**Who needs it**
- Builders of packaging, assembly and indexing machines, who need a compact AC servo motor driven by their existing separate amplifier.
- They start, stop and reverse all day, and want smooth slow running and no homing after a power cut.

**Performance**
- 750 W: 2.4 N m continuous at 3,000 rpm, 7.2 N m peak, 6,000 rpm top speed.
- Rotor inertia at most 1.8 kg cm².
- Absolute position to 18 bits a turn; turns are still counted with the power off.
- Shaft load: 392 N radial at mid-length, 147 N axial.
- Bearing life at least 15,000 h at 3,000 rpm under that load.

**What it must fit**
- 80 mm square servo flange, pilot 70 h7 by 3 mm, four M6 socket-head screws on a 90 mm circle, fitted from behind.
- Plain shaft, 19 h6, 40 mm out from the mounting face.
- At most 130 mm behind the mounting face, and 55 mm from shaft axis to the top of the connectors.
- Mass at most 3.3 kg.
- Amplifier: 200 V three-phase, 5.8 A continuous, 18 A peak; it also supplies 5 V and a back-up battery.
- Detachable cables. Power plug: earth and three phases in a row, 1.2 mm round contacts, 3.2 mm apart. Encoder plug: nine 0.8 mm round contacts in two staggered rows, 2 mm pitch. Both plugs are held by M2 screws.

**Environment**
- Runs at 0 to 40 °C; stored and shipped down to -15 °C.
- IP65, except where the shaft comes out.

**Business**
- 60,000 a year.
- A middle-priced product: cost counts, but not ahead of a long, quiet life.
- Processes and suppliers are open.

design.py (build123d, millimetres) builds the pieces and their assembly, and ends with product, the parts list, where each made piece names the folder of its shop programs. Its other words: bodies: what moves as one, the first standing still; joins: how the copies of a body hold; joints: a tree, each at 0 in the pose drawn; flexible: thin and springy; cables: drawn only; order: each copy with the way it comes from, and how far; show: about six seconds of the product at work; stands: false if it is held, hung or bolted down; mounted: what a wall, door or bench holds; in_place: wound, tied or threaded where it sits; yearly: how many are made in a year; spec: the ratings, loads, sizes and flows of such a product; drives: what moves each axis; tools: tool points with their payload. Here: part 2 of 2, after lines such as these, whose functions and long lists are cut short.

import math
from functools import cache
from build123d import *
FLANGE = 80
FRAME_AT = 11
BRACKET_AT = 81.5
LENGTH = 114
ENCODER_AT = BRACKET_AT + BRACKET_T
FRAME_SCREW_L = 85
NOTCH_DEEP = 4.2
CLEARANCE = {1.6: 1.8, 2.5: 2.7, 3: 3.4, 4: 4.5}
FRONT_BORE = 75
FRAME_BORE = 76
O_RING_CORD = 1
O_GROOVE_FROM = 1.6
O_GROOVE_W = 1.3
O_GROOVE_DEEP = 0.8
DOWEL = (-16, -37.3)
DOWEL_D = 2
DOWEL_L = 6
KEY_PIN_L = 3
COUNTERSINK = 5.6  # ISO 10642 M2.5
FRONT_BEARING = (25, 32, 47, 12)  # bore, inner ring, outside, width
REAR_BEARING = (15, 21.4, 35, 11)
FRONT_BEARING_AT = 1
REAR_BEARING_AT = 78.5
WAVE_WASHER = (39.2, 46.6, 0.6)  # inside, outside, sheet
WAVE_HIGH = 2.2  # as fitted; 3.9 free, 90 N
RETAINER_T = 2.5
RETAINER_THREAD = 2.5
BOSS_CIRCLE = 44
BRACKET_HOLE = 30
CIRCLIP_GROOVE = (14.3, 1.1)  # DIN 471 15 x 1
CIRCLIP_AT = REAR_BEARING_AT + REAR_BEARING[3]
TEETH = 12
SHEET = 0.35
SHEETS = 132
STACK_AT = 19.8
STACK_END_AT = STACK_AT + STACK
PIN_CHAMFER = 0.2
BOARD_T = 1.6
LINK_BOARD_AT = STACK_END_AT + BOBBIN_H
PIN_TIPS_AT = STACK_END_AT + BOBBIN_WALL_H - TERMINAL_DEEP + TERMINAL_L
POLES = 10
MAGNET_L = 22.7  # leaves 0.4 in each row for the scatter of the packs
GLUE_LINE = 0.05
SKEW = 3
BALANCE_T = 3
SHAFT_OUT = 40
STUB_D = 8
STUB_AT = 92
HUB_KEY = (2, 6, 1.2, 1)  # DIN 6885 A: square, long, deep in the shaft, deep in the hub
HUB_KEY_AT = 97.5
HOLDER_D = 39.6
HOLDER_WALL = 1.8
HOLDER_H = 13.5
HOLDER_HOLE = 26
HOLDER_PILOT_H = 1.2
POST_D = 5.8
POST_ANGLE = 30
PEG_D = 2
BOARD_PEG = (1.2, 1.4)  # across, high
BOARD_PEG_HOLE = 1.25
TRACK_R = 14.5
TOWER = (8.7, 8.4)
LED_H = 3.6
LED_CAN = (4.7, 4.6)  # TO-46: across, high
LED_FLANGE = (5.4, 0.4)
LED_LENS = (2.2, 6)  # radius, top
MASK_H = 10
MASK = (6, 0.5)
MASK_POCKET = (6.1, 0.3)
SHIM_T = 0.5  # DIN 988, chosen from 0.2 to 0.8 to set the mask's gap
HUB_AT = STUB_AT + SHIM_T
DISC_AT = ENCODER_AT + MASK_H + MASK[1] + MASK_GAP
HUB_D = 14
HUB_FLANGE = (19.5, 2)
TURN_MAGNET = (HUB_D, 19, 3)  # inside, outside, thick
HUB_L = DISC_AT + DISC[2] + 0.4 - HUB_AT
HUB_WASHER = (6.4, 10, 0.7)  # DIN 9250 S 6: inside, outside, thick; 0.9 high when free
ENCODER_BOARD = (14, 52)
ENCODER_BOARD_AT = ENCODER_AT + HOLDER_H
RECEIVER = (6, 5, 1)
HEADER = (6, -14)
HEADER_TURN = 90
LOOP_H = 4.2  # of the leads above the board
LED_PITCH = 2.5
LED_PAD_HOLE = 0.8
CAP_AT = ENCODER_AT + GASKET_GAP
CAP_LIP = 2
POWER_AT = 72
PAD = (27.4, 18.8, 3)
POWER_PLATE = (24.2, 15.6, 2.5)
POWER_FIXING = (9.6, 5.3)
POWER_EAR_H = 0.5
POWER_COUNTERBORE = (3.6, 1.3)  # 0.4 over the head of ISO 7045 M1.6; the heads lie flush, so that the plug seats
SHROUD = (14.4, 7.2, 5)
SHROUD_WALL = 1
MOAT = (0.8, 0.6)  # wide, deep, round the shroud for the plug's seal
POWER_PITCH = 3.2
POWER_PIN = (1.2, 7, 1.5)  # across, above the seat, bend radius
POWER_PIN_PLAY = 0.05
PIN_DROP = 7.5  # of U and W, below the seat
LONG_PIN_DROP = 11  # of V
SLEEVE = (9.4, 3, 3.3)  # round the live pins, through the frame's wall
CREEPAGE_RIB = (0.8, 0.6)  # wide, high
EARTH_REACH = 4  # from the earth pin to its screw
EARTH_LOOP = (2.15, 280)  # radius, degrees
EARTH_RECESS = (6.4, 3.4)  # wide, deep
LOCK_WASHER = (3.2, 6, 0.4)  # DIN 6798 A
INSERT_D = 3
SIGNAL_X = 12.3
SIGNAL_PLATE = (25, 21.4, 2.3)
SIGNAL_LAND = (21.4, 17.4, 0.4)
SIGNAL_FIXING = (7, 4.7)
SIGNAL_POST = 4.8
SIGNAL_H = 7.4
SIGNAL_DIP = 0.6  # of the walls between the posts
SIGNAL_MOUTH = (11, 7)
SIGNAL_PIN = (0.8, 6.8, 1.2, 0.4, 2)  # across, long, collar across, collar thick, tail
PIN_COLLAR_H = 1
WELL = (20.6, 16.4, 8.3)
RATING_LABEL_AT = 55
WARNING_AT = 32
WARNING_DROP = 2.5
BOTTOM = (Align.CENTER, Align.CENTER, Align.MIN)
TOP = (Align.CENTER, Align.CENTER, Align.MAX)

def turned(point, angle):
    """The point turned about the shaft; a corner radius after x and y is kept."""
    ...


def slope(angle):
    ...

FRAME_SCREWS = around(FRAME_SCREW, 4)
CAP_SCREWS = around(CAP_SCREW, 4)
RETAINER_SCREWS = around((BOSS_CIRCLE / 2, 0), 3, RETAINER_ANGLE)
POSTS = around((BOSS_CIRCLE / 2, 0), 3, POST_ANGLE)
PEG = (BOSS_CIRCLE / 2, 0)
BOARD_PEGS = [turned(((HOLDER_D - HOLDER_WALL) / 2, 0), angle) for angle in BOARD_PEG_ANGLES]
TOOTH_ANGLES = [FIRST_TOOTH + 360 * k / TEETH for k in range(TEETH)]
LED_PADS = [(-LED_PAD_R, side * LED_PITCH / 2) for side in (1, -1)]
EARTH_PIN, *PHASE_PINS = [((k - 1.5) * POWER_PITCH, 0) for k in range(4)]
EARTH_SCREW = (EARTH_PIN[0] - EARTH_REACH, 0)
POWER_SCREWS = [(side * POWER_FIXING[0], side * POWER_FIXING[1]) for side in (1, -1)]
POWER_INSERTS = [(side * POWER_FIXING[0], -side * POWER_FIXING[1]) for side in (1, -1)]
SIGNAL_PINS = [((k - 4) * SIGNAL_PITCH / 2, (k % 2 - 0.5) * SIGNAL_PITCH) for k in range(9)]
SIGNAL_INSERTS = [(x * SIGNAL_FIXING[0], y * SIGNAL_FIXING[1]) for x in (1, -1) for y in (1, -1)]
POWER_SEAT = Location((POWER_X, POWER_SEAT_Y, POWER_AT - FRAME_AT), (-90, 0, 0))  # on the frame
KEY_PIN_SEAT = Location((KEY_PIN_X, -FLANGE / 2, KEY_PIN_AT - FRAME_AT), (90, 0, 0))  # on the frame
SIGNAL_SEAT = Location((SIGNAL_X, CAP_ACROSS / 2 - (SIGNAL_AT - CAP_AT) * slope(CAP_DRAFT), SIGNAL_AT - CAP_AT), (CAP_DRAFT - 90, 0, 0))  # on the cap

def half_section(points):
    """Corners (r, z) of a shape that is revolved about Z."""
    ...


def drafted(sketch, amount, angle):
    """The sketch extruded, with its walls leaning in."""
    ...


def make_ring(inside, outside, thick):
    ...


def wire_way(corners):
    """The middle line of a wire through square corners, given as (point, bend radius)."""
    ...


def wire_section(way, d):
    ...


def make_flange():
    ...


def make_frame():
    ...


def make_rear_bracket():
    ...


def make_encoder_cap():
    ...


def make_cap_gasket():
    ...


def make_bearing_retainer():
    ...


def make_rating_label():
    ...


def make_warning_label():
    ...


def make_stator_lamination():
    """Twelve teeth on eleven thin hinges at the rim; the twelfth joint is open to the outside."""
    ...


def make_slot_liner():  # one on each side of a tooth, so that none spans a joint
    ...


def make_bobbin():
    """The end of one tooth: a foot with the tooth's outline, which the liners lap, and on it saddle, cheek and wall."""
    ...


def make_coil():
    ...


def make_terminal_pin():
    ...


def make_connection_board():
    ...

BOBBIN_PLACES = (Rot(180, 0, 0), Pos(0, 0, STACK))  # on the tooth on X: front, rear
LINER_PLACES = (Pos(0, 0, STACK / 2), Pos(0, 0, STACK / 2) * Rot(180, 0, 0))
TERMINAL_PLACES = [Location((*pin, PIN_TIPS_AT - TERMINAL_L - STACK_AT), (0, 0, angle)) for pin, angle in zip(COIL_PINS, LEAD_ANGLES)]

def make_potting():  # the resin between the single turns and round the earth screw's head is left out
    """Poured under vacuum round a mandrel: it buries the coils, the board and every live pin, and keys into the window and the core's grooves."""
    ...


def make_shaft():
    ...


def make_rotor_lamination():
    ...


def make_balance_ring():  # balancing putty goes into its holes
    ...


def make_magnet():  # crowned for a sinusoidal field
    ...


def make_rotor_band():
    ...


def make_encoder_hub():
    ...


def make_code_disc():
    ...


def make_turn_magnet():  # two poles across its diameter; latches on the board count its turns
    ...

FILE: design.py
def make_optics_holder():
    outer, inner, pilot = HOLDER_D / 2, HOLDER_D / 2 - HOLDER_WALL, BRACKET_HOLE / 2 - 0.05
    lean = HOLDER_H * slope(0.75)
    with BuildSketch() as posts:
        with PolarLocations(BOSS_CIRCLE / 2 - 0.3, 3, POST_ANGLE):
            RectangleRounded(POST_D + 0.6, POST_D, 2)
    with BuildPart() as holder:
        revolve(half_section([(HOLDER_HOLE / 2, -HOLDER_PILOT_H), (pilot - 0.3, -HOLDER_PILOT_H), (pilot, 0.3 - HOLDER_PILOT_H), (pilot, 0), (outer, 0), (outer - lean, HOLDER_H),
                              (inner + lean, HOLDER_H), (inner, HOLDER_WALL, 0.8), (HOLDER_HOLE / 2 + 0.1, HOLDER_WALL)]))
        add(drafted(posts.sketch, HOLDER_H, 0.75))
        with BuildSketch(mode=Mode.PRIVATE) as tower:  # the lamp's tower, which carries the mask
            with Locations((-TRACK_R - (TOWER[0] - TOWER[1]) / 2, 0)):
                RectangleRounded(*TOWER, 1.5)
        add(drafted(tower.sketch, MASK_H + MASK_POCKET[1], 0.75))
        with Locations((-TRACK_R, 0, MASK_H)):
            Box(MASK_POCKET[0], *MASK_POCKET, align=BOTTOM, mode=Mode.SUBTRACT)
        with Locations(*[(x, y, HOLDER_H) for x, y in BOARD_PEGS]):  # they keep the receiver in line with the mask
            Cone(BOARD_PEG[0] / 2, BOARD_PEG[0] / 2 - 0.1, BOARD_PEG[1], align=BOTTOM)
        with Locations(PEG):
            Box(POST_D, 2 * PEG_D, HOLDER_WALL, align=BOTTOM)
            Cone(PEG_D / 2 - 0.15, PEG_D / 2, 1.5, align=TOP)
        with Locations(*POSTS):
            Cone(CLEARANCE[2.5] / 2, CLEARANCE[2.5] / 2 + lean, HOLDER_H, align=BOTTOM, mode=Mode.SUBTRACT)
        add(lamp_room(), mode=Mode.SUBTRACT)
    return holder.part


@cache
def lamp_room():
    """The LED's seat and the tunnel for its leads, both open to the holder's underside."""
    flange, can, shoulder = LED_FLANGE[0] / 2 + 0.1, LED_CAN[0] / 2 + 0.03, LED_H + LED_FLANGE[1]
    with BuildPart() as seat:
        revolve(half_section([(0, -HOLDER_PILOT_H), (flange + 0.1, -HOLDER_PILOT_H), (flange, shoulder), (can + 0.07, shoulder), (can, MASK_H), (0, MASK_H)]))
        with BuildSketch(Plane.XY.offset(-HOLDER_PILOT_H), mode=Mode.PRIVATE) as tunnel:
            Rectangle(7, 3.6, align=(Align.MAX, Align.CENTER))
        add(drafted(tunnel.sketch, HOLDER_PILOT_H + 2, 1))
    with BuildPart() as room:
        with Locations((-TRACK_R, 0)):
            add(seat.part)
    return room.part


def make_mask():
    with BuildPart() as mask:
        Box(MASK[0], MASK[0], MASK[1], align=BOTTOM)
    return mask.part


def make_led():  # a point source at the focus of its lens: a parallel beam 4 across
    with BuildPart() as led:
        Cylinder(LED_FLANGE[0] / 2, LED_FLANGE[1], align=BOTTOM)
        Cylinder(LED_CAN[0] / 2, LED_CAN[1], align=BOTTOM)
        with Locations((0, 0, LED_LENS[1] - LED_LENS[0])):
            Sphere(LED_LENS[0])
        with Locations((LED_PITCH / 2, 0), (-LED_PITCH / 2, 0)):
            Box(0.5, 0.5, LED_H - 0.5, align=TOP)
    return led.part


def make_receiver():
    with BuildPart() as chip:
        Box(*RECEIVER, align=TOP)
    return chip.part


def make_encoder_board():
    with BuildPart() as board:
        add(make_ring(*ENCODER_BOARD, BOARD_T))
        with Locations(*POSTS):
            Hole(CLEARANCE[2.5] / 2)
        with Locations(*LED_PADS):
            Hole(LED_PAD_HOLE / 2)
        with Locations(*BOARD_PEGS):
            Hole(BOARD_PEG_HOLE / 2)
    return board.part


def make_board_header():  # JST SH, six ways, side entry; its mouth faces +Y
    with BuildPart() as header:
        Box(8, 4.2, 2.9, align=BOTTOM)
        with Locations((0, 0.6, 1.5)):
            Box(7, 3, 1.9, mode=Mode.SUBTRACT)
        with Locations((3.25, 0.6, 0.8), (-3.25, 0.6, 0.8)):
            Box(0.5, 3, 0.5)  # keys
    return header.part


PLUG_END = (4.1, 1.5)  # where the leads leave the plug: from the header's middle, above the board


def make_lead_plug():  # JST SH, six ways, about its header's origin
    with BuildPart() as plug:
        with Locations((0, 0.6, 1.5)):
            Box(7, 3, 1.9)
        with Locations((3.25, 0.6, 0.8), (-3.25, 0.6, 0.8)):
            Box(0.5, 3, 0.5, mode=Mode.SUBTRACT)
        with Locations((0, PLUG_END[0] - 1, PLUG_END[1])):
            Box(8, 2, 2.6)
    return plug.part


# Sockets


def pin_sleeve():
    with BuildSketch() as foot:
        with Locations(PHASE_PINS[1]):
            RectangleRounded(*SLEEVE[:2], 1)
    return drafted(foot.sketch, -SLEEVE[2], 1)


def make_power_socket():
    floor, ear = POWER_PLATE[2], POWER_PLATE[0] / 2 - POWER_FIXING[0]
    top = floor + POWER_EAR_H
    with BuildPart() as socket:
        with BuildSketch():
            RectangleRounded(*POWER_PLATE[:2], ear)
        extrude(amount=floor)
        with BuildSketch(Plane.XY.offset(floor)):
            RectangleRounded(SHROUD[0] + 2 * MOAT[0], SHROUD[1] + 2 * MOAT[0], 2 * MOAT[0])
            RectangleRounded(*SHROUD[:2], 0.6, mode=Mode.SUBTRACT)
        extrude(amount=-MOAT[1], mode=Mode.SUBTRACT)
        with Locations(*[(x, y, floor) for x, y in POWER_SCREWS + POWER_INSERTS]):
            Cylinder(ear - 0.1, POWER_EAR_H, align=BOTTOM)
        with BuildSketch(Plane.XY.offset(floor), mode=Mode.PRIVATE) as shroud:
            RectangleRounded(*SHROUD[:2], 0.6)
        add(drafted(shroud.sketch, SHROUD[2], 0.75))
        with BuildSketch(Plane.XY.offset(floor + SHROUD[2]), mode=Mode.PRIVATE) as mouth:
            Rectangle(SHROUD[0] - 2 * SHROUD_WALL, SHROUD[1] - 2 * SHROUD_WALL)
            chamfer(mouth.vertices().group_by(Axis.X)[-1], 1)  # keys the plug
        add(drafted(mouth.sketch, -SHROUD[2], 0.75), mode=Mode.SUBTRACT)
        add(pin_sleeve())
        with GridLocations(POWER_PITCH, 0, 3, 1):  # ribs lengthen the creepage way between the pins
            with Locations((0, 0, floor)):
                Box(CREEPAGE_RIB[0], SHROUD[1] - SHROUD_WALL, CREEPAGE_RIB[1], align=BOTTOM)
        with Locations(Location((*EARTH_PIN, 0), (180, 0, 0)), *[Location((x, y, -SLEEVE[2]), (180, 0, 0)) for x, y in PHASE_PINS]):
            CounterSinkHole((POWER_PIN[0] + POWER_PIN_PLAY) / 2, POWER_PIN[0] / 2 + 0.3, counter_sink_angle=60)
        with Locations(*POWER_INSERTS):
            Hole(INSERT_D / 2)
        with Locations(*[(x, y, top) for x, y in POWER_SCREWS]):
            CounterBoreHole(CLEARANCE[1.6] / 2, POWER_COUNTERBORE[0] / 2, POWER_COUNTERBORE[1])
    return socket.part


def pin_corners(drop, tail):
    """From a power pin's tip down past the socket's seat, and square off along its tail."""
    knee = Vector(0, 0, -drop)
    return [(Vector(0, 0, POWER_PIN[1]), 0), (knee, POWER_PIN[2]), (knee + Vector(tail), 0)]


def phase_corners(drop):  # the tail passes through the connection board
    return pin_corners(drop, (0, POWER_AT - PIN_TIPS_AT))


def earth_corners():  # the tail runs along the recess's floor to where its loop begins
    slant = math.degrees(math.asin(EARTH_LOOP[0] / EARTH_REACH))
    return pin_corners(EARTH_RECESS[1] - POWER_PIN[0] / 2, turned((-EARTH_LOOP[0] / slope(slant), 0), slant))


def contact(way):
    with BuildPart() as pin:
        sweep(wire_section(way, POWER_PIN[0]), path=way)
        chamfer([face.edge() for face in pin.faces().filter_by(GeomType.PLANE)], PIN_CHAMFER)
    return pin.part


def phase_pin(drop):
    return contact(wire_way(phase_corners(drop)))


def make_power_pin():
    return phase_pin(PIN_DROP)


def make_long_power_pin():
    return phase_pin(LONG_PIN_DROP)


def make_earth_pin():  # one wire from the contact to the loop under the earth screw, which closes as the screw turns
    leg = wire_way(earth_corners())
    with BuildLine() as way:
        add(leg)
        JernArc(leg @ 1, leg % 1, EARTH_LOOP[0], -EARTH_LOOP[1])
    return contact(way.wire())


def make_encoder_socket():
    floor = SIGNAL_PLATE[2] + SIGNAL_LAND[2]
    with BuildPart() as socket:
        with BuildSketch(mode=Mode.PRIVATE) as plate:
            RectangleRounded(*SIGNAL_PLATE[:2], 2.5)
        add(drafted(plate.sketch, SIGNAL_PLATE[2], 1))
        fillet(socket.edges().group_by(Axis.Z)[-1], 0.4)
        with BuildSketch(Plane.XY.offset(SIGNAL_PLATE[2])):  # the land that the plug's gasket seals on
            RectangleRounded(*SIGNAL_LAND[:2], 3)
        extrude(amount=SIGNAL_LAND[2])
        with BuildSketch(Plane.XY.offset(floor), mode=Mode.PRIVATE) as block:
            Rectangle(2 * SIGNAL_FIXING[0] + SIGNAL_POST, 2 * SIGNAL_FIXING[1])
            with Locations(*SIGNAL_INSERTS):
                Rectangle(SIGNAL_POST, SIGNAL_POST)
            fillet(block.vertices(), 1)
        add(drafted(block.sketch, SIGNAL_H - floor, 0.75))
        with BuildSketch(Plane.XY.offset(SIGNAL_H), mode=Mode.PRIVATE) as mouth:
            RectangleRounded(*SIGNAL_MOUTH, 1.5)
            with Locations((0, SIGNAL_MOUTH[1] / 2)):
                Rectangle(1.2, 1.4, mode=Mode.SUBTRACT)  # keys the plug
        add(drafted(mouth.sketch, floor - SIGNAL_H, 0.75), mode=Mode.SUBTRACT)
        with Locations((0, 0, SIGNAL_H)):
            Box(2 * SIGNAL_FIXING[0] - SIGNAL_POST, SIGNAL_PLATE[1], SIGNAL_DIP, align=TOP, mode=Mode.SUBTRACT)
        with BuildSketch():  # the tongue that locates it in the cap
            RectangleRounded(WELL[0] - 0.2, WELL[1] - 0.2, 1.5)
            RectangleRounded(WELL[0] - 2.6, WELL[1] - 2.6, 0.5, mode=Mode.SUBTRACT)
        extrude(amount=-1.5)
        chamfer(socket.faces().sort_by(Axis.Z)[0].outer_wire().edges(), 0.3)
        with Locations(*SIGNAL_PINS):
            add(make_signal_pin(), mode=Mode.SUBTRACT)
        with Locations(*[(x, y, SIGNAL_H) for x, y in SIGNAL_INSERTS]):
            Cone(INSERT_D / 2 - 0.05, INSERT_D / 2, 5, align=TOP, mode=Mode.SUBTRACT)
    return socket.part


def pin_profile():
    """A contact with a pointed tip, a collar that anchors it in the moulding, and a solder tail under z = 0."""
    d, long, collar, thick, tail = SIGNAL_PIN
    low, high = PIN_COLLAR_H, PIN_COLLAR_H + thick
    return [(0, long), (d / 4, long), (d / 2, long - d / 2), (d / 2, high), (collar / 2, high), (collar / 2, low), (d / 2, low), (d / 2, -tail), (0, -tail)]


def make_signal_pin():
    with BuildPart() as pin:
        revolve(half_section(pin_profile()))
    return pin.part


# Standard parts


def make_inner_ring(size):
    bore, ring, _, width = size
    with BuildPart() as inner:
        add(make_ring(bore, ring, width))
        chamfer(inner.edges().filter_by(GeomType.CIRCLE).group_by(SortBy.RADIUS)[0], 0.3)
    return inner.part


def make_outer_ring(size):  # with its balls and seals
    _, ring, outside, width = size
    seal, land, r = ring / 2 + 0.05, outside / 2 - 0.15 * (outside - size[0]), outside / 2
    with BuildPart() as outer:
        revolve(half_section([(seal, 0.3), (land, 0.3), (land, 0), (r, 0, 0.6), (r, width, 0.6), (land, width), (land, width - 0.3), (seal, width - 0.3)]))
    return outer.part


def make_wave_washer():
    inside, outside, sheet = WAVE_WASHER
    wave = (WAVE_HIGH - sheet) / 2
    rims = [Edge.make_spline([(*turned((d / 2, 0), a), wave + wave * math.cos(math.radians(3 * a))) for a in range(0, 360, 10)], periodic=True) for d in (inside, outside)]
    with BuildPart() as washer:
        extrude(Face.make_surface_from_curves(*rims), amount=sheet, dir=(0, 0, 1))
    return washer.part


def make_circlip():  # DIN 471 15 x 1
    inner, lug, back, wide, gap, eye = CIRCLIP_GROOVE[0] / 2, 3.6, 2.2, 3.4, 3.3, 1.7
    across = (gap + wide) / 2
    down = math.sqrt((inner + lug - eye) ** 2 - across**2)
    with BuildPart() as ring:
        with BuildSketch():
            with Locations((0, 0.2 * back)):
                Circle(inner + 0.8 * back)
            with Locations((-across, -0.6 * inner), (across, -0.6 * inner)):
                Rectangle(wide, inner + lug, align=(Align.CENTER, Align.MAX))
            Circle(inner + lug, mode=Mode.INTERSECT)
            Circle(inner, mode=Mode.SUBTRACT)
            Rectangle(gap, inner + 2 * lug, align=(Align.CENTER, Align.MAX), mode=Mode.SUBTRACT)
            with Locations((-across, -down), (across, -down)):
                Circle(eye / 2, mode=Mode.SUBTRACT)
        extrude(amount=1)
    return ring.part


def shank(d, length):
    return [(d / 2, 0.12 * d - length), (0.38 * d, -length), (0, -length)]


def make_socket_screw(d, length, head, key):  # ISO 4762
    with BuildPart() as screw:
        revolve(half_section([(0, d), (head / 2, d, d / 10), (head / 2, 0), (d / 2, 0), *shank(d, length)]))
        with BuildSketch(Plane.XY.offset(d)):
            RegularPolygon(key / 2, 6, major_radius=False)
        extrude(amount=-0.55 * d, mode=Mode.SUBTRACT)
    return screw.part


def make_pan_screw(d, length, head, high):  # ISO 7045
    with BuildPart() as screw:
        revolve(half_section([(0, high), (head / 2, high, high / 2), (head / 2, 0), (d / 2, 0), *shank(d, length)]))
        with BuildSketch(Plane.XY.offset(high)):
            Rectangle(d, d / 4)
            Rectangle(d / 4, d)
        extrude(amount=-0.6 * high, mode=Mode.SUBTRACT)
    return screw.part


def make_button_screw(d, length, head, high, key):  # ISO 7380
    with BuildPart() as screw:
        revolve(half_section([(0, high), (0.2 * head, high), (0.4 * head, 0.65 * high, d / 2), (head / 2, 0.15 * high), (head / 2, 0), (d / 2, 0), *shank(d, length)]))
        with BuildSketch(Plane.XY.offset(high)):
            RegularPolygon(key / 2, 6, major_radius=False)
        extrude(amount=-0.6 * high, mode=Mode.SUBTRACT)
    return screw.part


def make_countersunk_screw(d, length, head, key):  # ISO 10642
    with BuildPart() as screw:
        revolve(half_section([(0, 0), (head / 2, 0), (d / 2, (d - head) / 2), *shank(d, length)]))
        with BuildSketch():
            RegularPolygon(key / 2, 6, major_radius=False)
        extrude(amount=-0.44 * d, mode=Mode.SUBTRACT)
    return screw.part


def make_hub_nut(high=5.2):  # ISO 4032 M6
    with BuildPart() as nut:
        with BuildSketch():
            RegularPolygon(5, 6, major_radius=False)
        extrude(amount=high)
        revolve(half_section([(3, 0), (5, 0), (6, 0.7), (6, high - 0.7), (5, high), (3, high)]), mode=Mode.INTERSECT)
    return nut.part


def make_hub_shim():
    return make_ring(STUB_D, HUB_D, SHIM_T)


def make_hub_washer():  # pressed flat and without its ribs
    return make_ring(*HUB_WASHER)


def make_lock_washer():  # pressed flat and without its teeth
    return make_ring(*LOCK_WASHER)


def make_dowel(length):  # ISO 2338
    with BuildPart() as pin:
        Cylinder(DOWEL_D / 2, length, align=BOTTOM)
        chamfer(pin.edges().filter_by(GeomType.CIRCLE), PIN_CHAMFER)
    return pin.part


def make_hub_key():  # DIN 6885 A
    with BuildPart() as key:
        with BuildSketch():
            SlotOverall(HUB_KEY[1], HUB_KEY[0])
        extrude(amount=HUB_KEY[0])
        chamfer(key.edges().filter_by(Plane.XY), PIN_CHAMFER)
    return key.part


def make_insert(length):  # M2, for the plugs' screws
    with BuildPart() as insert:
        Cylinder(INSERT_D / 2, length, align=TOP)
        Hole(2 / 2)
    return insert.part


def make_o_ring(bore):  # squeezed by a fifth between the bore and its groove
    with BuildPart() as ring:
        Torus((bore - O_GROOVE_DEEP) / 2, O_RING_CORD / 2)
    return ring.part



MOTOR = Plane((0, 0, FLANGE / 2), x_dir=(-1, 0, 0), z_dir=(0, 1, 0)).location


def at(z, point=(0, 0), angle=0):
    return MOTOR * Location((*point, z), (0, 0, angle))


POWER = at(FRAME_AT) * POWER_SEAT
SIGNAL = at(CAP_AT) * SIGNAL_SEAT
EARTH_FACE = POWER * Pos(*EARTH_SCREW, POWER_PIN[0] - EARTH_RECESS[1])  # on the earth pin's loop
ON_TEETH = [at(STACK_AT, angle=angle) for angle in TOOTH_ANGLES]
ROTOR_PLACES = [at(STACK_AT + k * SHEET) if k < SHEETS / 2 else at(STACK_AT + (k + 1) * SHEET) * Rot(180, 0, 0) for k in range(SHEETS)]
MAGNET_ROWS = ((STACK_AT + GLUE_LINE, -SKEW / 2), (STACK_END_AT - GLUE_LINE - MAGNET_L, SKEW / 2))
MAGNETS = [at(z, angle=360 * k / POLES + skew) for z, skew in MAGNET_ROWS for k in range(POLES)]


def right_side(y, drop=0):
    return Plane((FLANGE / 2, y, FLANGE / 2 - drop), x_dir=(0, 1, 0), z_dir=(1, 0, 0)).location


def spot(place, point=(0, 0, 0)):
    return [round(v, 3) for v in (place * Pos(*point)).position]


def heading(place, way):
    return [round(v, 5) for v in ((place * Pos(*way)).position - place.position).normalized()]


def stop(point, way, place=MOTOR):
    return ["stator", spot(place, point), heading(place, way)]


def encoder_lead(k):
    """Half a turn round the shaft gives the slack to lift the cap off and reach the plug."""
    r, board = 2.5 - k - HEADER[1], ENCODER_BOARD_AT + BOARD_T
    low, high = board + PLUG_END[1], board + LOOP_H
    return [stop((HEADER[0] - PLUG_END[0], -r, low), (-1, 0, 0)), stop((-r, 0, high), (0, 1, 0)), stop((0, r, high), (1, 0, 0)),
            stop((SIGNAL_X + SIGNAL_PINS[k][0] - 0.8, ENCODER_BOARD[1] / 2 - 2, low), (0, 1, -0.3)), stop((*SIGNAL_PINS[k], -SIGNAL_PIN[4]), (0, 0, 1), SIGNAL)]


def lamp_lead(pad):
    low = ENCODER_AT + 0.9
    return [stop((-TRACK_R - 0.25, pad[1], low), (-1, 0, 0)), stop((pad[0] + 3, pad[1], low), (-1, 0, 0)), stop((*pad, low + 3), (0, 0, 1)), stop((*pad, ENCODER_BOARD_AT), (0, 0, 1))]


if __name__ == "__main__":
    stator_lamination, rotor_lamination, magnet, balance_ring = make_stator_lamination(), make_rotor_lamination(), make_magnet(), make_balance_ring()
    slot_liner, bobbin, coil, terminal_pin = make_slot_liner(), make_bobbin(), make_coil(), make_terminal_pin()
    power_pin, signal_pin, dowel, short_insert, long_insert = make_power_pin(), make_signal_pin(), make_dowel(DOWEL_L), make_insert(3), make_insert(4)
    frame_screw, socket_screw = make_socket_screw(4, FRAME_SCREW_L, 7, 3), make_pan_screw(1.6, 4, 3.2, 1.3)
    cap_screw, board_screw, retainer_screw = make_pan_screw(3, 8, 5.6, 2.4), make_pan_screw(2.5, 20, 5, 2.1), make_countersunk_screw(RETAINER_THREAD, 16, COUNTERSINK, 1.5)
    assembly = Compound(children=[
        at(0) * make_flange(),  # Flange-1
        at(FRAME_AT) * make_frame(),  # Frame-1
        at(BRACKET_AT) * make_rear_bracket(),  # Rear bracket-1
        at(CAP_AT) * make_encoder_cap(),  # Encoder cap-1
        at(ENCODER_AT) * make_cap_gasket(),  # Cap gasket-1
        at(FRAME_AT + O_GROOVE_FROM + O_GROOVE_W / 2) * make_o_ring(FRONT_BORE),  # Front O-ring-1
        at(BRACKET_AT - O_GROOVE_FROM - O_GROOVE_W / 2) * make_o_ring(FRAME_BORE),  # Rear O-ring-1
        *[at(z - DOWEL_L / 2, DOWEL) * dowel for z in (FRAME_AT, BRACKET_AT)],  # Dowel
        *[at(ENCODER_AT - NOTCH_DEEP, p) * frame_screw for p in FRAME_SCREWS],  # Frame screw
        *[at(CAP_AT + CAP_LIP, p) * cap_screw for p in CAP_SCREWS],  # Cap screw
        *[at(STACK_AT + k * SHEET) * stator_lamination for k in range(SHEETS)],  # Stator lamination
        at(FRAME_AT) * KEY_PIN_SEAT * Pos(0, 0, -KEY_PIN_L) * make_dowel(KEY_PIN_L),  # Key pin-1
        *[tooth * place * slot_liner for tooth in ON_TEETH for place in LINER_PLACES],  # Slot liner
        *[tooth * place * bobbin for place in BOBBIN_PLACES for tooth in ON_TEETH],  # Bobbin
        *[tooth * coil for tooth in ON_TEETH],  # Stator coil
        *[tooth * place * terminal_pin for tooth in ON_TEETH for place in TERMINAL_PLACES],  # Terminal pin
        at(LINK_BOARD_AT) * make_connection_board(),  # Connection board-1
        at(STACK_AT) * make_potting(),  # Potting-1
        at(0) * make_shaft(),  # Shaft-1
        *[place * rotor_lamination for place in ROTOR_PLACES],  # Rotor lamination
        *[at(z) * balance_ring for z in (STACK_AT - BALANCE_T, STACK_END_AT)],  # Balance ring
        *[place * magnet for place in MAGNETS],  # Rotor magnet
        at(STACK_AT) * make_rotor_band(),  # Rotor band-1
        at(FRONT_BEARING_AT) * make_inner_ring(FRONT_BEARING),  # Front bearing inner ring-1
        at(FRONT_BEARING_AT) * make_outer_ring(FRONT_BEARING),  # Front bearing outer ring-1
        at(FRONT_BEARING_AT - WAVE_HIGH) * make_wave_washer(),  # Wave washer-1
        at(REAR_BEARING_AT) * make_inner_ring(REAR_BEARING),  # Rear bearing inner ring-1
        at(REAR_BEARING_AT) * make_outer_ring(REAR_BEARING),  # Rear bearing outer ring-1
        at(REAR_BEARING_AT - RETAINER_T) * make_bearing_retainer(),  # Bearing retainer-1
        *[at(ENCODER_AT, p) * retainer_screw for p in RETAINER_SCREWS],  # Retainer screw
        at(CIRCLIP_AT) * make_circlip(),  # Circlip-1
        at(STUB_AT) * make_hub_shim(),  # Hub shim-1
        at(HUB_KEY_AT, (STUB_D / 2 - HUB_KEY[2], 0)) * Rot(0, 90, 0) * make_hub_key(),  # Hub key-1
        at(HUB_AT) * make_encoder_hub(),  # Encoder hub-1
        at(DISC_AT - HUB_FLANGE[1] - TURN_MAGNET[2]) * make_turn_magnet(),  # Turn magnet-1
        at(DISC_AT) * make_code_disc(),  # Code disc-1
        at(HUB_AT + HUB_L) * make_hub_washer(),  # Hub washer-1
        at(HUB_AT + HUB_L + HUB_WASHER[2]) * make_hub_nut(),  # Hub nut-1
        at(ENCODER_AT) * make_optics_holder(),  # Optics holder-1
        at(ENCODER_AT + LED_H, (-TRACK_R, 0), 90) * make_led(),  # Encoder LED-1
        at(ENCODER_AT + MASK_H, (-TRACK_R, 0)) * make_mask(),  # Slit mask-1
        at(ENCODER_BOARD_AT) * make_encoder_board(),  # Encoder board-1
        at(ENCODER_BOARD_AT, (-TRACK_R, 0)) * make_receiver(),  # Receiver-1
        at(ENCODER_BOARD_AT + BOARD_T, HEADER, HEADER_TURN) * make_board_header(),  # Board header-1
        at(ENCODER_BOARD_AT + BOARD_T, HEADER, HEADER_TURN) * make_lead_plug(),  # Lead plug-1
        *[at(ENCODER_BOARD_AT + BOARD_T, p) * board_screw for p in POSTS],  # Board screw
        POWER * Pos(*EARTH_PIN) * make_earth_pin(),  # Earth pin-1
        EARTH_FACE * make_lock_washer(),  # Lock washer-1
        EARTH_FACE * Pos(0, 0, LOCK_WASHER[2]) * make_button_screw(3, 6, 5.7, 1.65, 2),  # Earth screw-1
        POWER * make_power_socket(),  # Power socket-1
        *[POWER * Pos(*p) * power_pin for p in PHASE_PINS[::2]],  # Power pin
        POWER * Pos(*PHASE_PINS[1]) * make_long_power_pin(),  # Long power pin-1
        *[POWER * Pos(*p, POWER_PLATE[2] + POWER_EAR_H - POWER_COUNTERBORE[1]) * socket_screw for p in POWER_SCREWS],  # Socket screw
        *[POWER * Pos(*p, POWER_PLATE[2] + POWER_EAR_H) * short_insert for p in POWER_INSERTS],  # Short insert
        SIGNAL * make_encoder_socket(),  # Encoder socket-1
        *[SIGNAL * Pos(*p) * signal_pin for p in SIGNAL_PINS],  # Signal pin
        *[SIGNAL * Pos(*p, SIGNAL_H) * long_insert for p in SIGNAL_INSERTS],  # Long insert
        right_side(RATING_LABEL_AT) * make_rating_label(),  # Rating label-1
        right_side(WARNING_AT, WARNING_DROP) * make_warning_label(),  # Warning label-1
    ])

FRONT, REAR, ABOVE, BELOW, RIGHT = [0, -1, 0], [0, 1, 0], [0, 0, 1], [0, 0, -1], [1, 0, 0]
DARK_PAINT, DARK_PLASTIC = "#4b4950 paint", "#45434a plastic"


def copies(name, count):
    return [f"{name}-{k + 1}" for k in range(count)]


def put(names, way, travel):
    return {"put": [names] if isinstance(names, str) else names, "from": way, "travel": travel}


def stacked(sheets):
    return [{"put": sheets[:1]}, *[put(sheet, REAR, 10) for sheet in sheets[1:]]]


STATOR_SHEETS, ROTOR_SHEETS = copies("Stator lamination", SHEETS), copies("Rotor lamination", SHEETS)
ROTOR_PACKS = {"front pack": ROTOR_SHEETS[:SHEETS // 2], "rear pack": ROTOR_SHEETS[SHEETS // 2:]}
COILS, LINERS, BOBBINS, PINS = copies("Stator coil", TEETH), copies("Slot liner", 2 * TEETH), copies("Bobbin", 2 * TEETH), copies("Terminal pin", 2 * TEETH)
POLE_MAGNETS, LIVE_PINS = copies("Rotor magnet", 2 * POLES), [*copies("Power pin", 2), "Long power pin-1"]

product = {
    "name": "AC servo motor, 750 W, 80 mm flange",
    "yearly": 60000,
    "pieces": {
        "Flange": {"folder": "flange", "material": "aluminium A380", "finish": "aluminium"},
        "Frame": {"folder": "frame", "material": "aluminium A380", "finish": DARK_PAINT},
        "Rear bracket": {"folder": "rear_bracket", "material": "aluminium A380", "finish": DARK_PAINT},
        "Encoder cap": {"folder": "encoder_cap", "material": "PBT-GF30 V0", "finish": DARK_PLASTIC},
        "Cap gasket": {"folder": "cap_gasket", "material": "foam", "finish": "black rubber"},
        "Stator lamination": {"folder": "stator_lamination", "material": "electrical steel M270-35A", "finish": "steel"},
        "Slot liner": {"folder": "slot_liner", "material": "PET", "finish": "white plastic"},
        "Bobbin": {"folder": "bobbin", "material": "PPS-GF40", "finish": "#d9cfb4 plastic"},
        "Stator coil": {"folder": "stator_coil", "material": "copper", "finish": "copper", "flexible": True},  # soft wire while it is wound, rigid once potted
        "Terminal pin": {"folder": "terminal_pin", "material": "brass C260", "finish": "tinned"},
        "Connection board": {"folder": "connection_board", "material": "FR4", "finish": "green plastic"},
        "Shaft": {"folder": "shaft", "material": "steel C45", "finish": "bright steel"},
        "Rotor lamination": {"folder": "rotor_lamination", "material": "electrical steel M270-35A", "finish": "steel"},
        "Balance ring": {"folder": "balance_ring", "material": "brass C260", "finish": "brass"},
        "Bearing retainer": {"folder": "bearing_retainer", "material": "structural steel S355", "finish": "zinc steel"},
        "Encoder hub": {"folder": "encoder_hub", "material": "aluminium 6061-T6", "finish": "aluminium"},
        "Optics holder": {"folder": "optics_holder", "material": "PPS-GF40", "finish": "black plastic"},
        "Encoder board": {"folder": "encoder_board", "material": "FR4", "finish": "green plastic"},
        "Power socket": {"folder": "power_socket", "material": "PBT-GF30 V0", "finish": "black plastic"},
        "Power pin": {"folder": "power_pin", "material": "brass C260", "finish": "gold"},
        "Long power pin": {"folder": "long_power_pin", "material": "brass C260", "finish": "gold"},
        "Earth pin": {"folder": "earth_pin", "material": "brass C260", "finish": "gold"},
        "Encoder socket": {"folder": "encoder_socket", "material": "PBT-GF30 V0", "finish": "#343338 plastic"},
        "Signal pin": {"folder": "signal_pin", "material": "brass C260", "finish": "gold"},
        "Rating label": {"folder": "rating_label", "material": "PET", "finish": "white plastic"},
        "Warning label": {"folder": "warning_label", "material": "PET", "finish": "#d8d020 plastic"},
        "Potting": {"bought": "filled epoxy potting resin, class F", "material": "epoxy resin", "finish": "#8a5a28 plastic", "grams": 95},  # 56 cm3, with the undrawn resin between the turns
        "Rotor magnet": {"bought": "neodymium arc magnet N48SH, 22.7 x 11.8 x 3", "material": "neodymium", "finish": "nickel", "grams": 4.9},
        "Turn magnet": {"bought": "neodymium ring magnet N35SH, 19 x 14 x 3, magnetised across its diameter", "material": "neodymium", "finish": "nickel", "grams": 2.9},
        "Rotor band": {"bought": "aramid banding tape, epoxy wetted", "material": "aramid", "finish": "#c9a83a plastic", "grams": 1},
        "Front bearing inner ring": {"bought": "BEARING 6005"},  # both bearings are sealed and greased for life
        "Front bearing outer ring": {"bought": "BEARING 6005"},
        "Rear bearing inner ring": {"bought": "BEARING 6202"},
        "Rear bearing outer ring": {"bought": "BEARING 6202"},
        "Wave washer": {"bought": "wave spring washer for bearing 6204, 46.6 x 39.2 x 0.6, 90 N", "material": "spring steel", "finish": "bright steel", "grams": 2.3, "flexible": True},  # the 6005 has the same outside
        "Circlip": {"bought": "shaft circlip DIN 471 15 x 1, groove 14.3 x 1.1", "material": "spring steel", "finish": "blackened spring steel", "grams": 0.7},
        "Front O-ring": {"bought": "ORING 73x1"},
        "Rear O-ring": {"bought": "ORING 74x1"},
        "Dowel": {"bought": "ISO2338 2x6"},
        "Key pin": {"bought": "ISO2338 2x3"},
        "Hub key": {"bought": "parallel key DIN6885 A 2 x 2 x 6, steel C45", "material": "steel C45", "finish": "bright steel", "grams": 0.17},
        "Frame screw": {"bought": "ISO4762 M4x85", "finish": "zinc steel"},
        "Cap screw": {"bought": "ISO7045 M3x8"},
        "Retainer screw": {"bought": "ISO10642 M2.5x16"},
        "Board screw": {"bought": "ISO7045 M2.5x20"},
        "Earth screw": {"bought": "ISO7380 M3x6", "finish": "zinc steel"},
        "Socket screw": {"bought": "ISO7045 M1.6x4", "finish": "nickel"},
        "Short insert": {"bought": "INSERT M2x3", "finish": "nickel"},
        "Long insert": {"bought": "INSERT M2x4", "finish": "nickel"},
        "Hub nut": {"bought": "ISO4032 M6"},
        "Hub washer": {"bought": "conical lock washer DIN 9250 S 6, 6.4 x 10 x 0.7", "material": "spring steel", "finish": "blackened spring steel", "grams": 0.25},
        "Hub shim": {"bought": "shim ring 8 x 14 x 0.5, steel, DIN 988", "material": "steel strip, cold rolled", "finish": "steel", "grams": 0.4},
        "Lock washer": {"bought": "serrated lock washer DIN 6798 A 3.2", "material": "spring steel", "finish": "zinc steel", "grams": 0.06},
        "Code disc": {"bought": "chrome-on-glass code disc 34 x 12 x 1, absolute 18 bit", "material": "glass", "finish": "clear", "grams": 2},
        "Slit mask": {"bought": "chrome-on-glass reticle 6 x 6 x 0.5", "material": "glass", "finish": "clear", "grams": 0.045},
        "Encoder LED": {"bought": "point-source LED with collimating lens, red 650 nm, 20 mA, TO-46", "material": "steel and glass", "finish": "gold", "grams": 0.3},
        "Receiver": {"bought": "photodiode array encoder chip, 18 bit, 5 V, DFN 6 x 5", "material": "epoxy", "finish": "black plastic", "grams": 0.08},
        "Board header": {"bought": "JST SH header SM06B-SRSS-TB, 6 ways", "material": "PA6", "finish": "white plastic", "grams": 0.12},

        "Lead plug": {"bought": "JST SH plug SHR-06V-S-B, 6 ways", "material": "PBT", "finish": "white plastic", "grams": 0.1},
    },
    "bodies": {
        "stator": ["Flange-1"],
        "rotor": ["Shaft-1", *ROTOR_SHEETS, *copies("Balance ring", 2), *POLE_MAGNETS, "Rotor band-1", "Front bearing inner ring-1", "Rear bearing inner ring-1",
                  "Circlip-1", "Hub shim-1", "Hub key-1", "Encoder hub-1", "Turn magnet-1", "Code disc-1", "Hub washer-1", "Hub nut-1"],
    },
    "joins": [
        *[[a, b, "glue"] for sheets in (STATOR_SHEETS, *ROTOR_PACKS.values()) for a, b in zip(sheets, sheets[1:])],  # bonding varnish
        *[[sheet, "Frame-1", "press"] for sheet in STATOR_SHEETS],  # the frame is shrunk on warm
        *[[pin, BOBBINS[TEETH + k // 2], "press"] for k, pin in enumerate(PINS)],
        *[[pin, COILS[k // 2], "solder"] for k, pin in enumerate(PINS)],
        *[[pin, "Connection board-1", "solder"] for pin in (*PINS, *LIVE_PINS)],
        *[["Potting-1", name, "glue"] for name in ("Frame-1", "Power socket-1", "Connection board-1")],
        ["Power socket-1", "Frame-1", "glue"],  # bedded in sealant, which keeps the resin in and water out
        *[[name, "Frame-1", "press"] for name in (*copies("Dowel", 2), "Key pin-1")],  # m6 in H7 is a light drive fit; blind holes and resin keep the pins captive
        *[[name, "Shaft-1", "press"] for name in (*ROTOR_SHEETS, *copies("Balance ring", 2), "Front bearing inner ring-1", "Rear bearing inner ring-1")],
        *[[name, f"Balance ring-{k // POLES + 1}", "glue"] for k, name in enumerate(POLE_MAGNETS)],
        ["Balance ring-2", ROTOR_SHEETS[-1], "glue"],  # heat eases brass on steel; the front ring is trapped against the shoulder
        *[["Rotor band-1", name, "glue"] for name in POLE_MAGNETS],
        ["Circlip-1", "Shaft-1", "snap"],
        ["Turn magnet-1", "Encoder hub-1", "glue"],  # flexible epoxy, modulus 30 to 100 MPa, in the flange's bed only; the bore stays dry
        ["Code disc-1", "Encoder hub-1", "glue"],  # flexible ultraviolet-curing adhesive, modulus 30 to 100 MPa, in the flange's bed only
        ["Encoder LED-1", "Optics holder-1", "glue"],
        ["Slit mask-1", "Optics holder-1", "glue"],
        ["Receiver-1", "Encoder board-1", "solder"],
        ["Board header-1", "Encoder board-1", "solder"],
        ["Lead plug-1", "Board header-1", "press"],  # a friction lock that a finger undoes
        *[[name, "Power socket-1", "glue"] for name in LIVE_PINS],  # set in a jig with epoxy, which seals their holes
        *[["Encoder socket-1", name, "overmould"] for name in copies("Signal pin", 9)],
        *[[name, "Power socket-1", "press"] for name in copies("Short insert", 2)],  # knurled and set hot
        *[[name, "Encoder socket-1", "press"] for name in copies("Long insert", 4)],  # knurled and set hot
        ["Encoder socket-1", "Encoder cap-1", "weld"],  # ultrasonic, all round; the ridge that melts is left off
        ["Rating label-1", "Frame-1", "glue"],
        ["Warning label-1", "Frame-1", "glue"],
    ],
    "joints": [{"name": "shaft", "type": "hinge", "on": "stator", "moves": "rotor", "at": spot(at(FRONT_BEARING_AT)), "axis": FRONT}],
    # The iron loses about 12 W at 3000 rpm and 36 W at 6000, the warm copper 44 W at rated torque.
    "drives": [{"joint": "shaft", "by": ["Stator lamination-24", "Rotor magnet-1"], "rated": 2.4, "peak": 7.2, "speed": 36000, "brake": False}],
    "tools": [{"on": "Shaft-1", "at": spot(at(-SHAFT_OUT / 2)), "payload_kg": 40}],
    # Motor rail: three phases from the 200 V amplifier, 5.2 A rated, 16 A peak; the three live pins run from the socket through the connection board; four coils a phase, star point.
    # Earth: the earth pin's own loop lies under a screw and lock washer in the frame; bare joint faces carry it to flange and bracket.
    # Encoder rail: 5 V, 60 mA, and a 3.6 V battery from the amplifier; signal pins 1 to 6 (5 V, ground, data A, data B, battery, shield), six leads, the keyed plug on the board.
    # The 5 V feed the receiver and, through two leads, the LED with 17 mA; the battery feeds only the turn latches and the sleeping controller, about 10 uA.
    # The controller reports the encoder's temperature. Fuses, overload protection, stop circuit and dynamic brake are in the amplifier.
    "cables": [
        *[{"d": 0.7, "finish": f"{colour} plastic", "through": encoder_lead(k)} for k, colour in enumerate(("red", "black", "blue", "white", "orange", "grey"))],
        *[{"d": 0.7, "finish": f"{colour} plastic", "through": lamp_lead(pad)} for colour, pad in zip(("black", "red"), LED_PADS)],
    ],
    "order": [  # the hub nut and all screws but the earth screw go in with thread locker
        {"group": "wound core", "steps": [
            *stacked(STATOR_SHEETS),
            put(BOBBINS[:TEETH], FRONT, 15),
            *[put(LINERS[side::2], REAR, 55) for side in (0, 1)],
            put(BOBBINS[TEETH:], REAR, 15),
            put(PINS, REAR, 15),
            # The core is opened straight at its hinges, which leaves the nozzle 5 mm between the coils; it is wound, and rolled shut on a mandrel.
            *[{"put": [name], "in_place": "wound"} for name in COILS]]},
        {"group": "power connector", "steps": [{"put": ["Power socket-1"]}, put(copies("Short insert", 2), ABOVE, 15), put(LIVE_PINS, BELOW, 15)]},
        {"group": "earth screw", "steps": [{"put": ["Earth screw-1"]}, put("Lock washer-1", BELOW, 10)]},
        {"group": "framed stator", "steps": [
            {"put": ["Frame-1"]},
            put("Key pin-1", BELOW, 10),
            put("@wound core", REAR, 80),  # any of its twelve grooves takes the key pin
            put("Earth pin-1", ABOVE, 15),
            put("@earth screw", ABOVE, 20),
            put("@power connector", ABOVE, 25),
            put(copies("Socket screw", 2), ABOVE, 20),
            put("Connection board-1", REAR, 15),  # over all 27 pins, which are soldered from the open end
            {"put": ["Potting-1"], "in_place": "poured"},
            put("Dowel-1", FRONT, 10),
            put("Dowel-2", REAR, 10)]},
        *[{"group": pack, "steps": stacked(sheets)} for pack, sheets in ROTOR_PACKS.items()],
        {"group": "magnet rotor", "steps": [
            {"put": ["Shaft-1"]},
            *[put(name, REAR, 95) for name in ("Balance ring-1", "@front pack", "@rear pack", "Balance ring-2")],
            *[put(name, heading(place, (1, 0, 0)), 15) for name, place in zip(POLE_MAGNETS, MAGNETS)],
            {"put": ["Rotor band-1"], "in_place": "wound"},
            put(["Front bearing outer ring-1", "Front bearing inner ring-1"], FRONT, 60)]},  # pressed by its inner ring, with the shaft's rear shoulder on a hollow anvil
        {"group": "front end", "steps": [{"put": ["Flange-1"]}, put("Front O-ring-1", REAR, 10), put("Wave washer-1", REAR, 25)]},
        {"group": "optics", "steps": [{"put": ["Optics holder-1"]}, put("Encoder LED-1", FRONT, 15), put("Slit mask-1", REAR, 10)]},
        {"group": "hub", "steps": [{"put": ["Encoder hub-1"]}, put("Turn magnet-1", FRONT, 10)]},
        {"group": "encoder circuit", "steps": [{"put": ["Encoder board-1"]}, put("Receiver-1", FRONT, 10), put("Board header-1", REAR, 10)]},
        {"group": "encoder connector", "steps": [
            {"put": copies("Signal pin", 9)},
            put("Encoder socket-1", heading(SIGNAL, (0, 0, 1)), 15),  # moulded round the pins, not pushed on
            put(copies("Long insert", 4), heading(SIGNAL, (0, 0, 1)), 10)]},
        {"group": "cap", "steps": [{"put": ["Encoder cap-1"]}, put("@encoder connector", heading(SIGNAL, (0, 0, 1)), 15)]},
        {"put": ["Rear bracket-1"]},
        put(["Rear bearing outer ring-1", "Rear bearing inner ring-1"], FRONT, 20),
        put("Bearing retainer-1", FRONT, 15),
        put(copies("Retainer screw", 3), REAR, 25),  # 0.15 N m: 900 N on the outer ring
        put("Rear O-ring-1", FRONT, 15),
        put("@framed stator", FRONT, 15),
        put("@magnet rotor", FRONT, 110),  # a jig keeps the magnets off the bore; a hollow anvil backs the rear inner ring through the bracket's hole
        put("@front end", FRONT, 60),
        put(copies("Frame screw", 4), REAR, 110),
        put("Circlip-1", REAR, 25),
        put("Hub shim-1", REAR, 25),
        put("Hub key-1", heading(MOTOR, (1, 0, 0)), 5),
        put("@optics", REAR, 25),
        put("@hub", REAR, 25),
        put("Hub washer-1", REAR, 15),  # crown toward the nut
        put("Hub nut-1", REAR, 15),  # 2 N m, against the output end; the key holds the hub
        put("Code disc-1", REAR, 15),  # on wet glue: its tracks are centred to 2 um under a camera as the shaft turns, and ultraviolet light sets it
        put("@encoder circuit", REAR, 15),  # at the final test the controller stores the angle from the disc's zero to the poles
        put(copies("Board screw", 3), REAR, 30),
        {"put": ["Lead plug-1"], "path": [[5, 0, 0], [0, 15, 0]]},
        put("Cap gasket-1", REAR, 25),
        put("@cap", REAR, 30),
        put(copies("Cap screw", 4), REAR, 35),
        put(["Rating label-1", "Warning label-1"], RIGHT, 10),
    ],
    "show": [
        {"move": {"shaft": 90}, "seconds": 0.6},
        {"move": {"shaft": 180}, "seconds": 0.6},
        {"move": {"shaft": 360}, "seconds": 0.8},
        {"move": {"shaft": 1440}, "seconds": 2, "steady": True},
        {"move": {"shaft": 0}, "seconds": 2},
    ],
    "stands": False,
    "mounted": ["Flange-1"],
    "spec": {
        "size": [FLANGE, SHAFT_OUT + LENGTH, FLANGE + PAD[2] + SHROUD[2]],
        "grams": 2900,
        "mates": [["Flange-1", "PCD 90"]],
        "volts": 200,
        "watts": 750,
        "ip": 65,  # except where the shaft passes the flange
        "loads": [{"on": "Shaft-1", "newtons": 392, "way": BELOW, "at": spot(at(-SHAFT_OUT / 2))},
                  {"on": "Shaft-1", "newtons": 147, "way": REAR, "at": spot(at(-SHAFT_OUT))},
                  {"joint": "shaft", "newton_metres": 7.2}],
    },
}
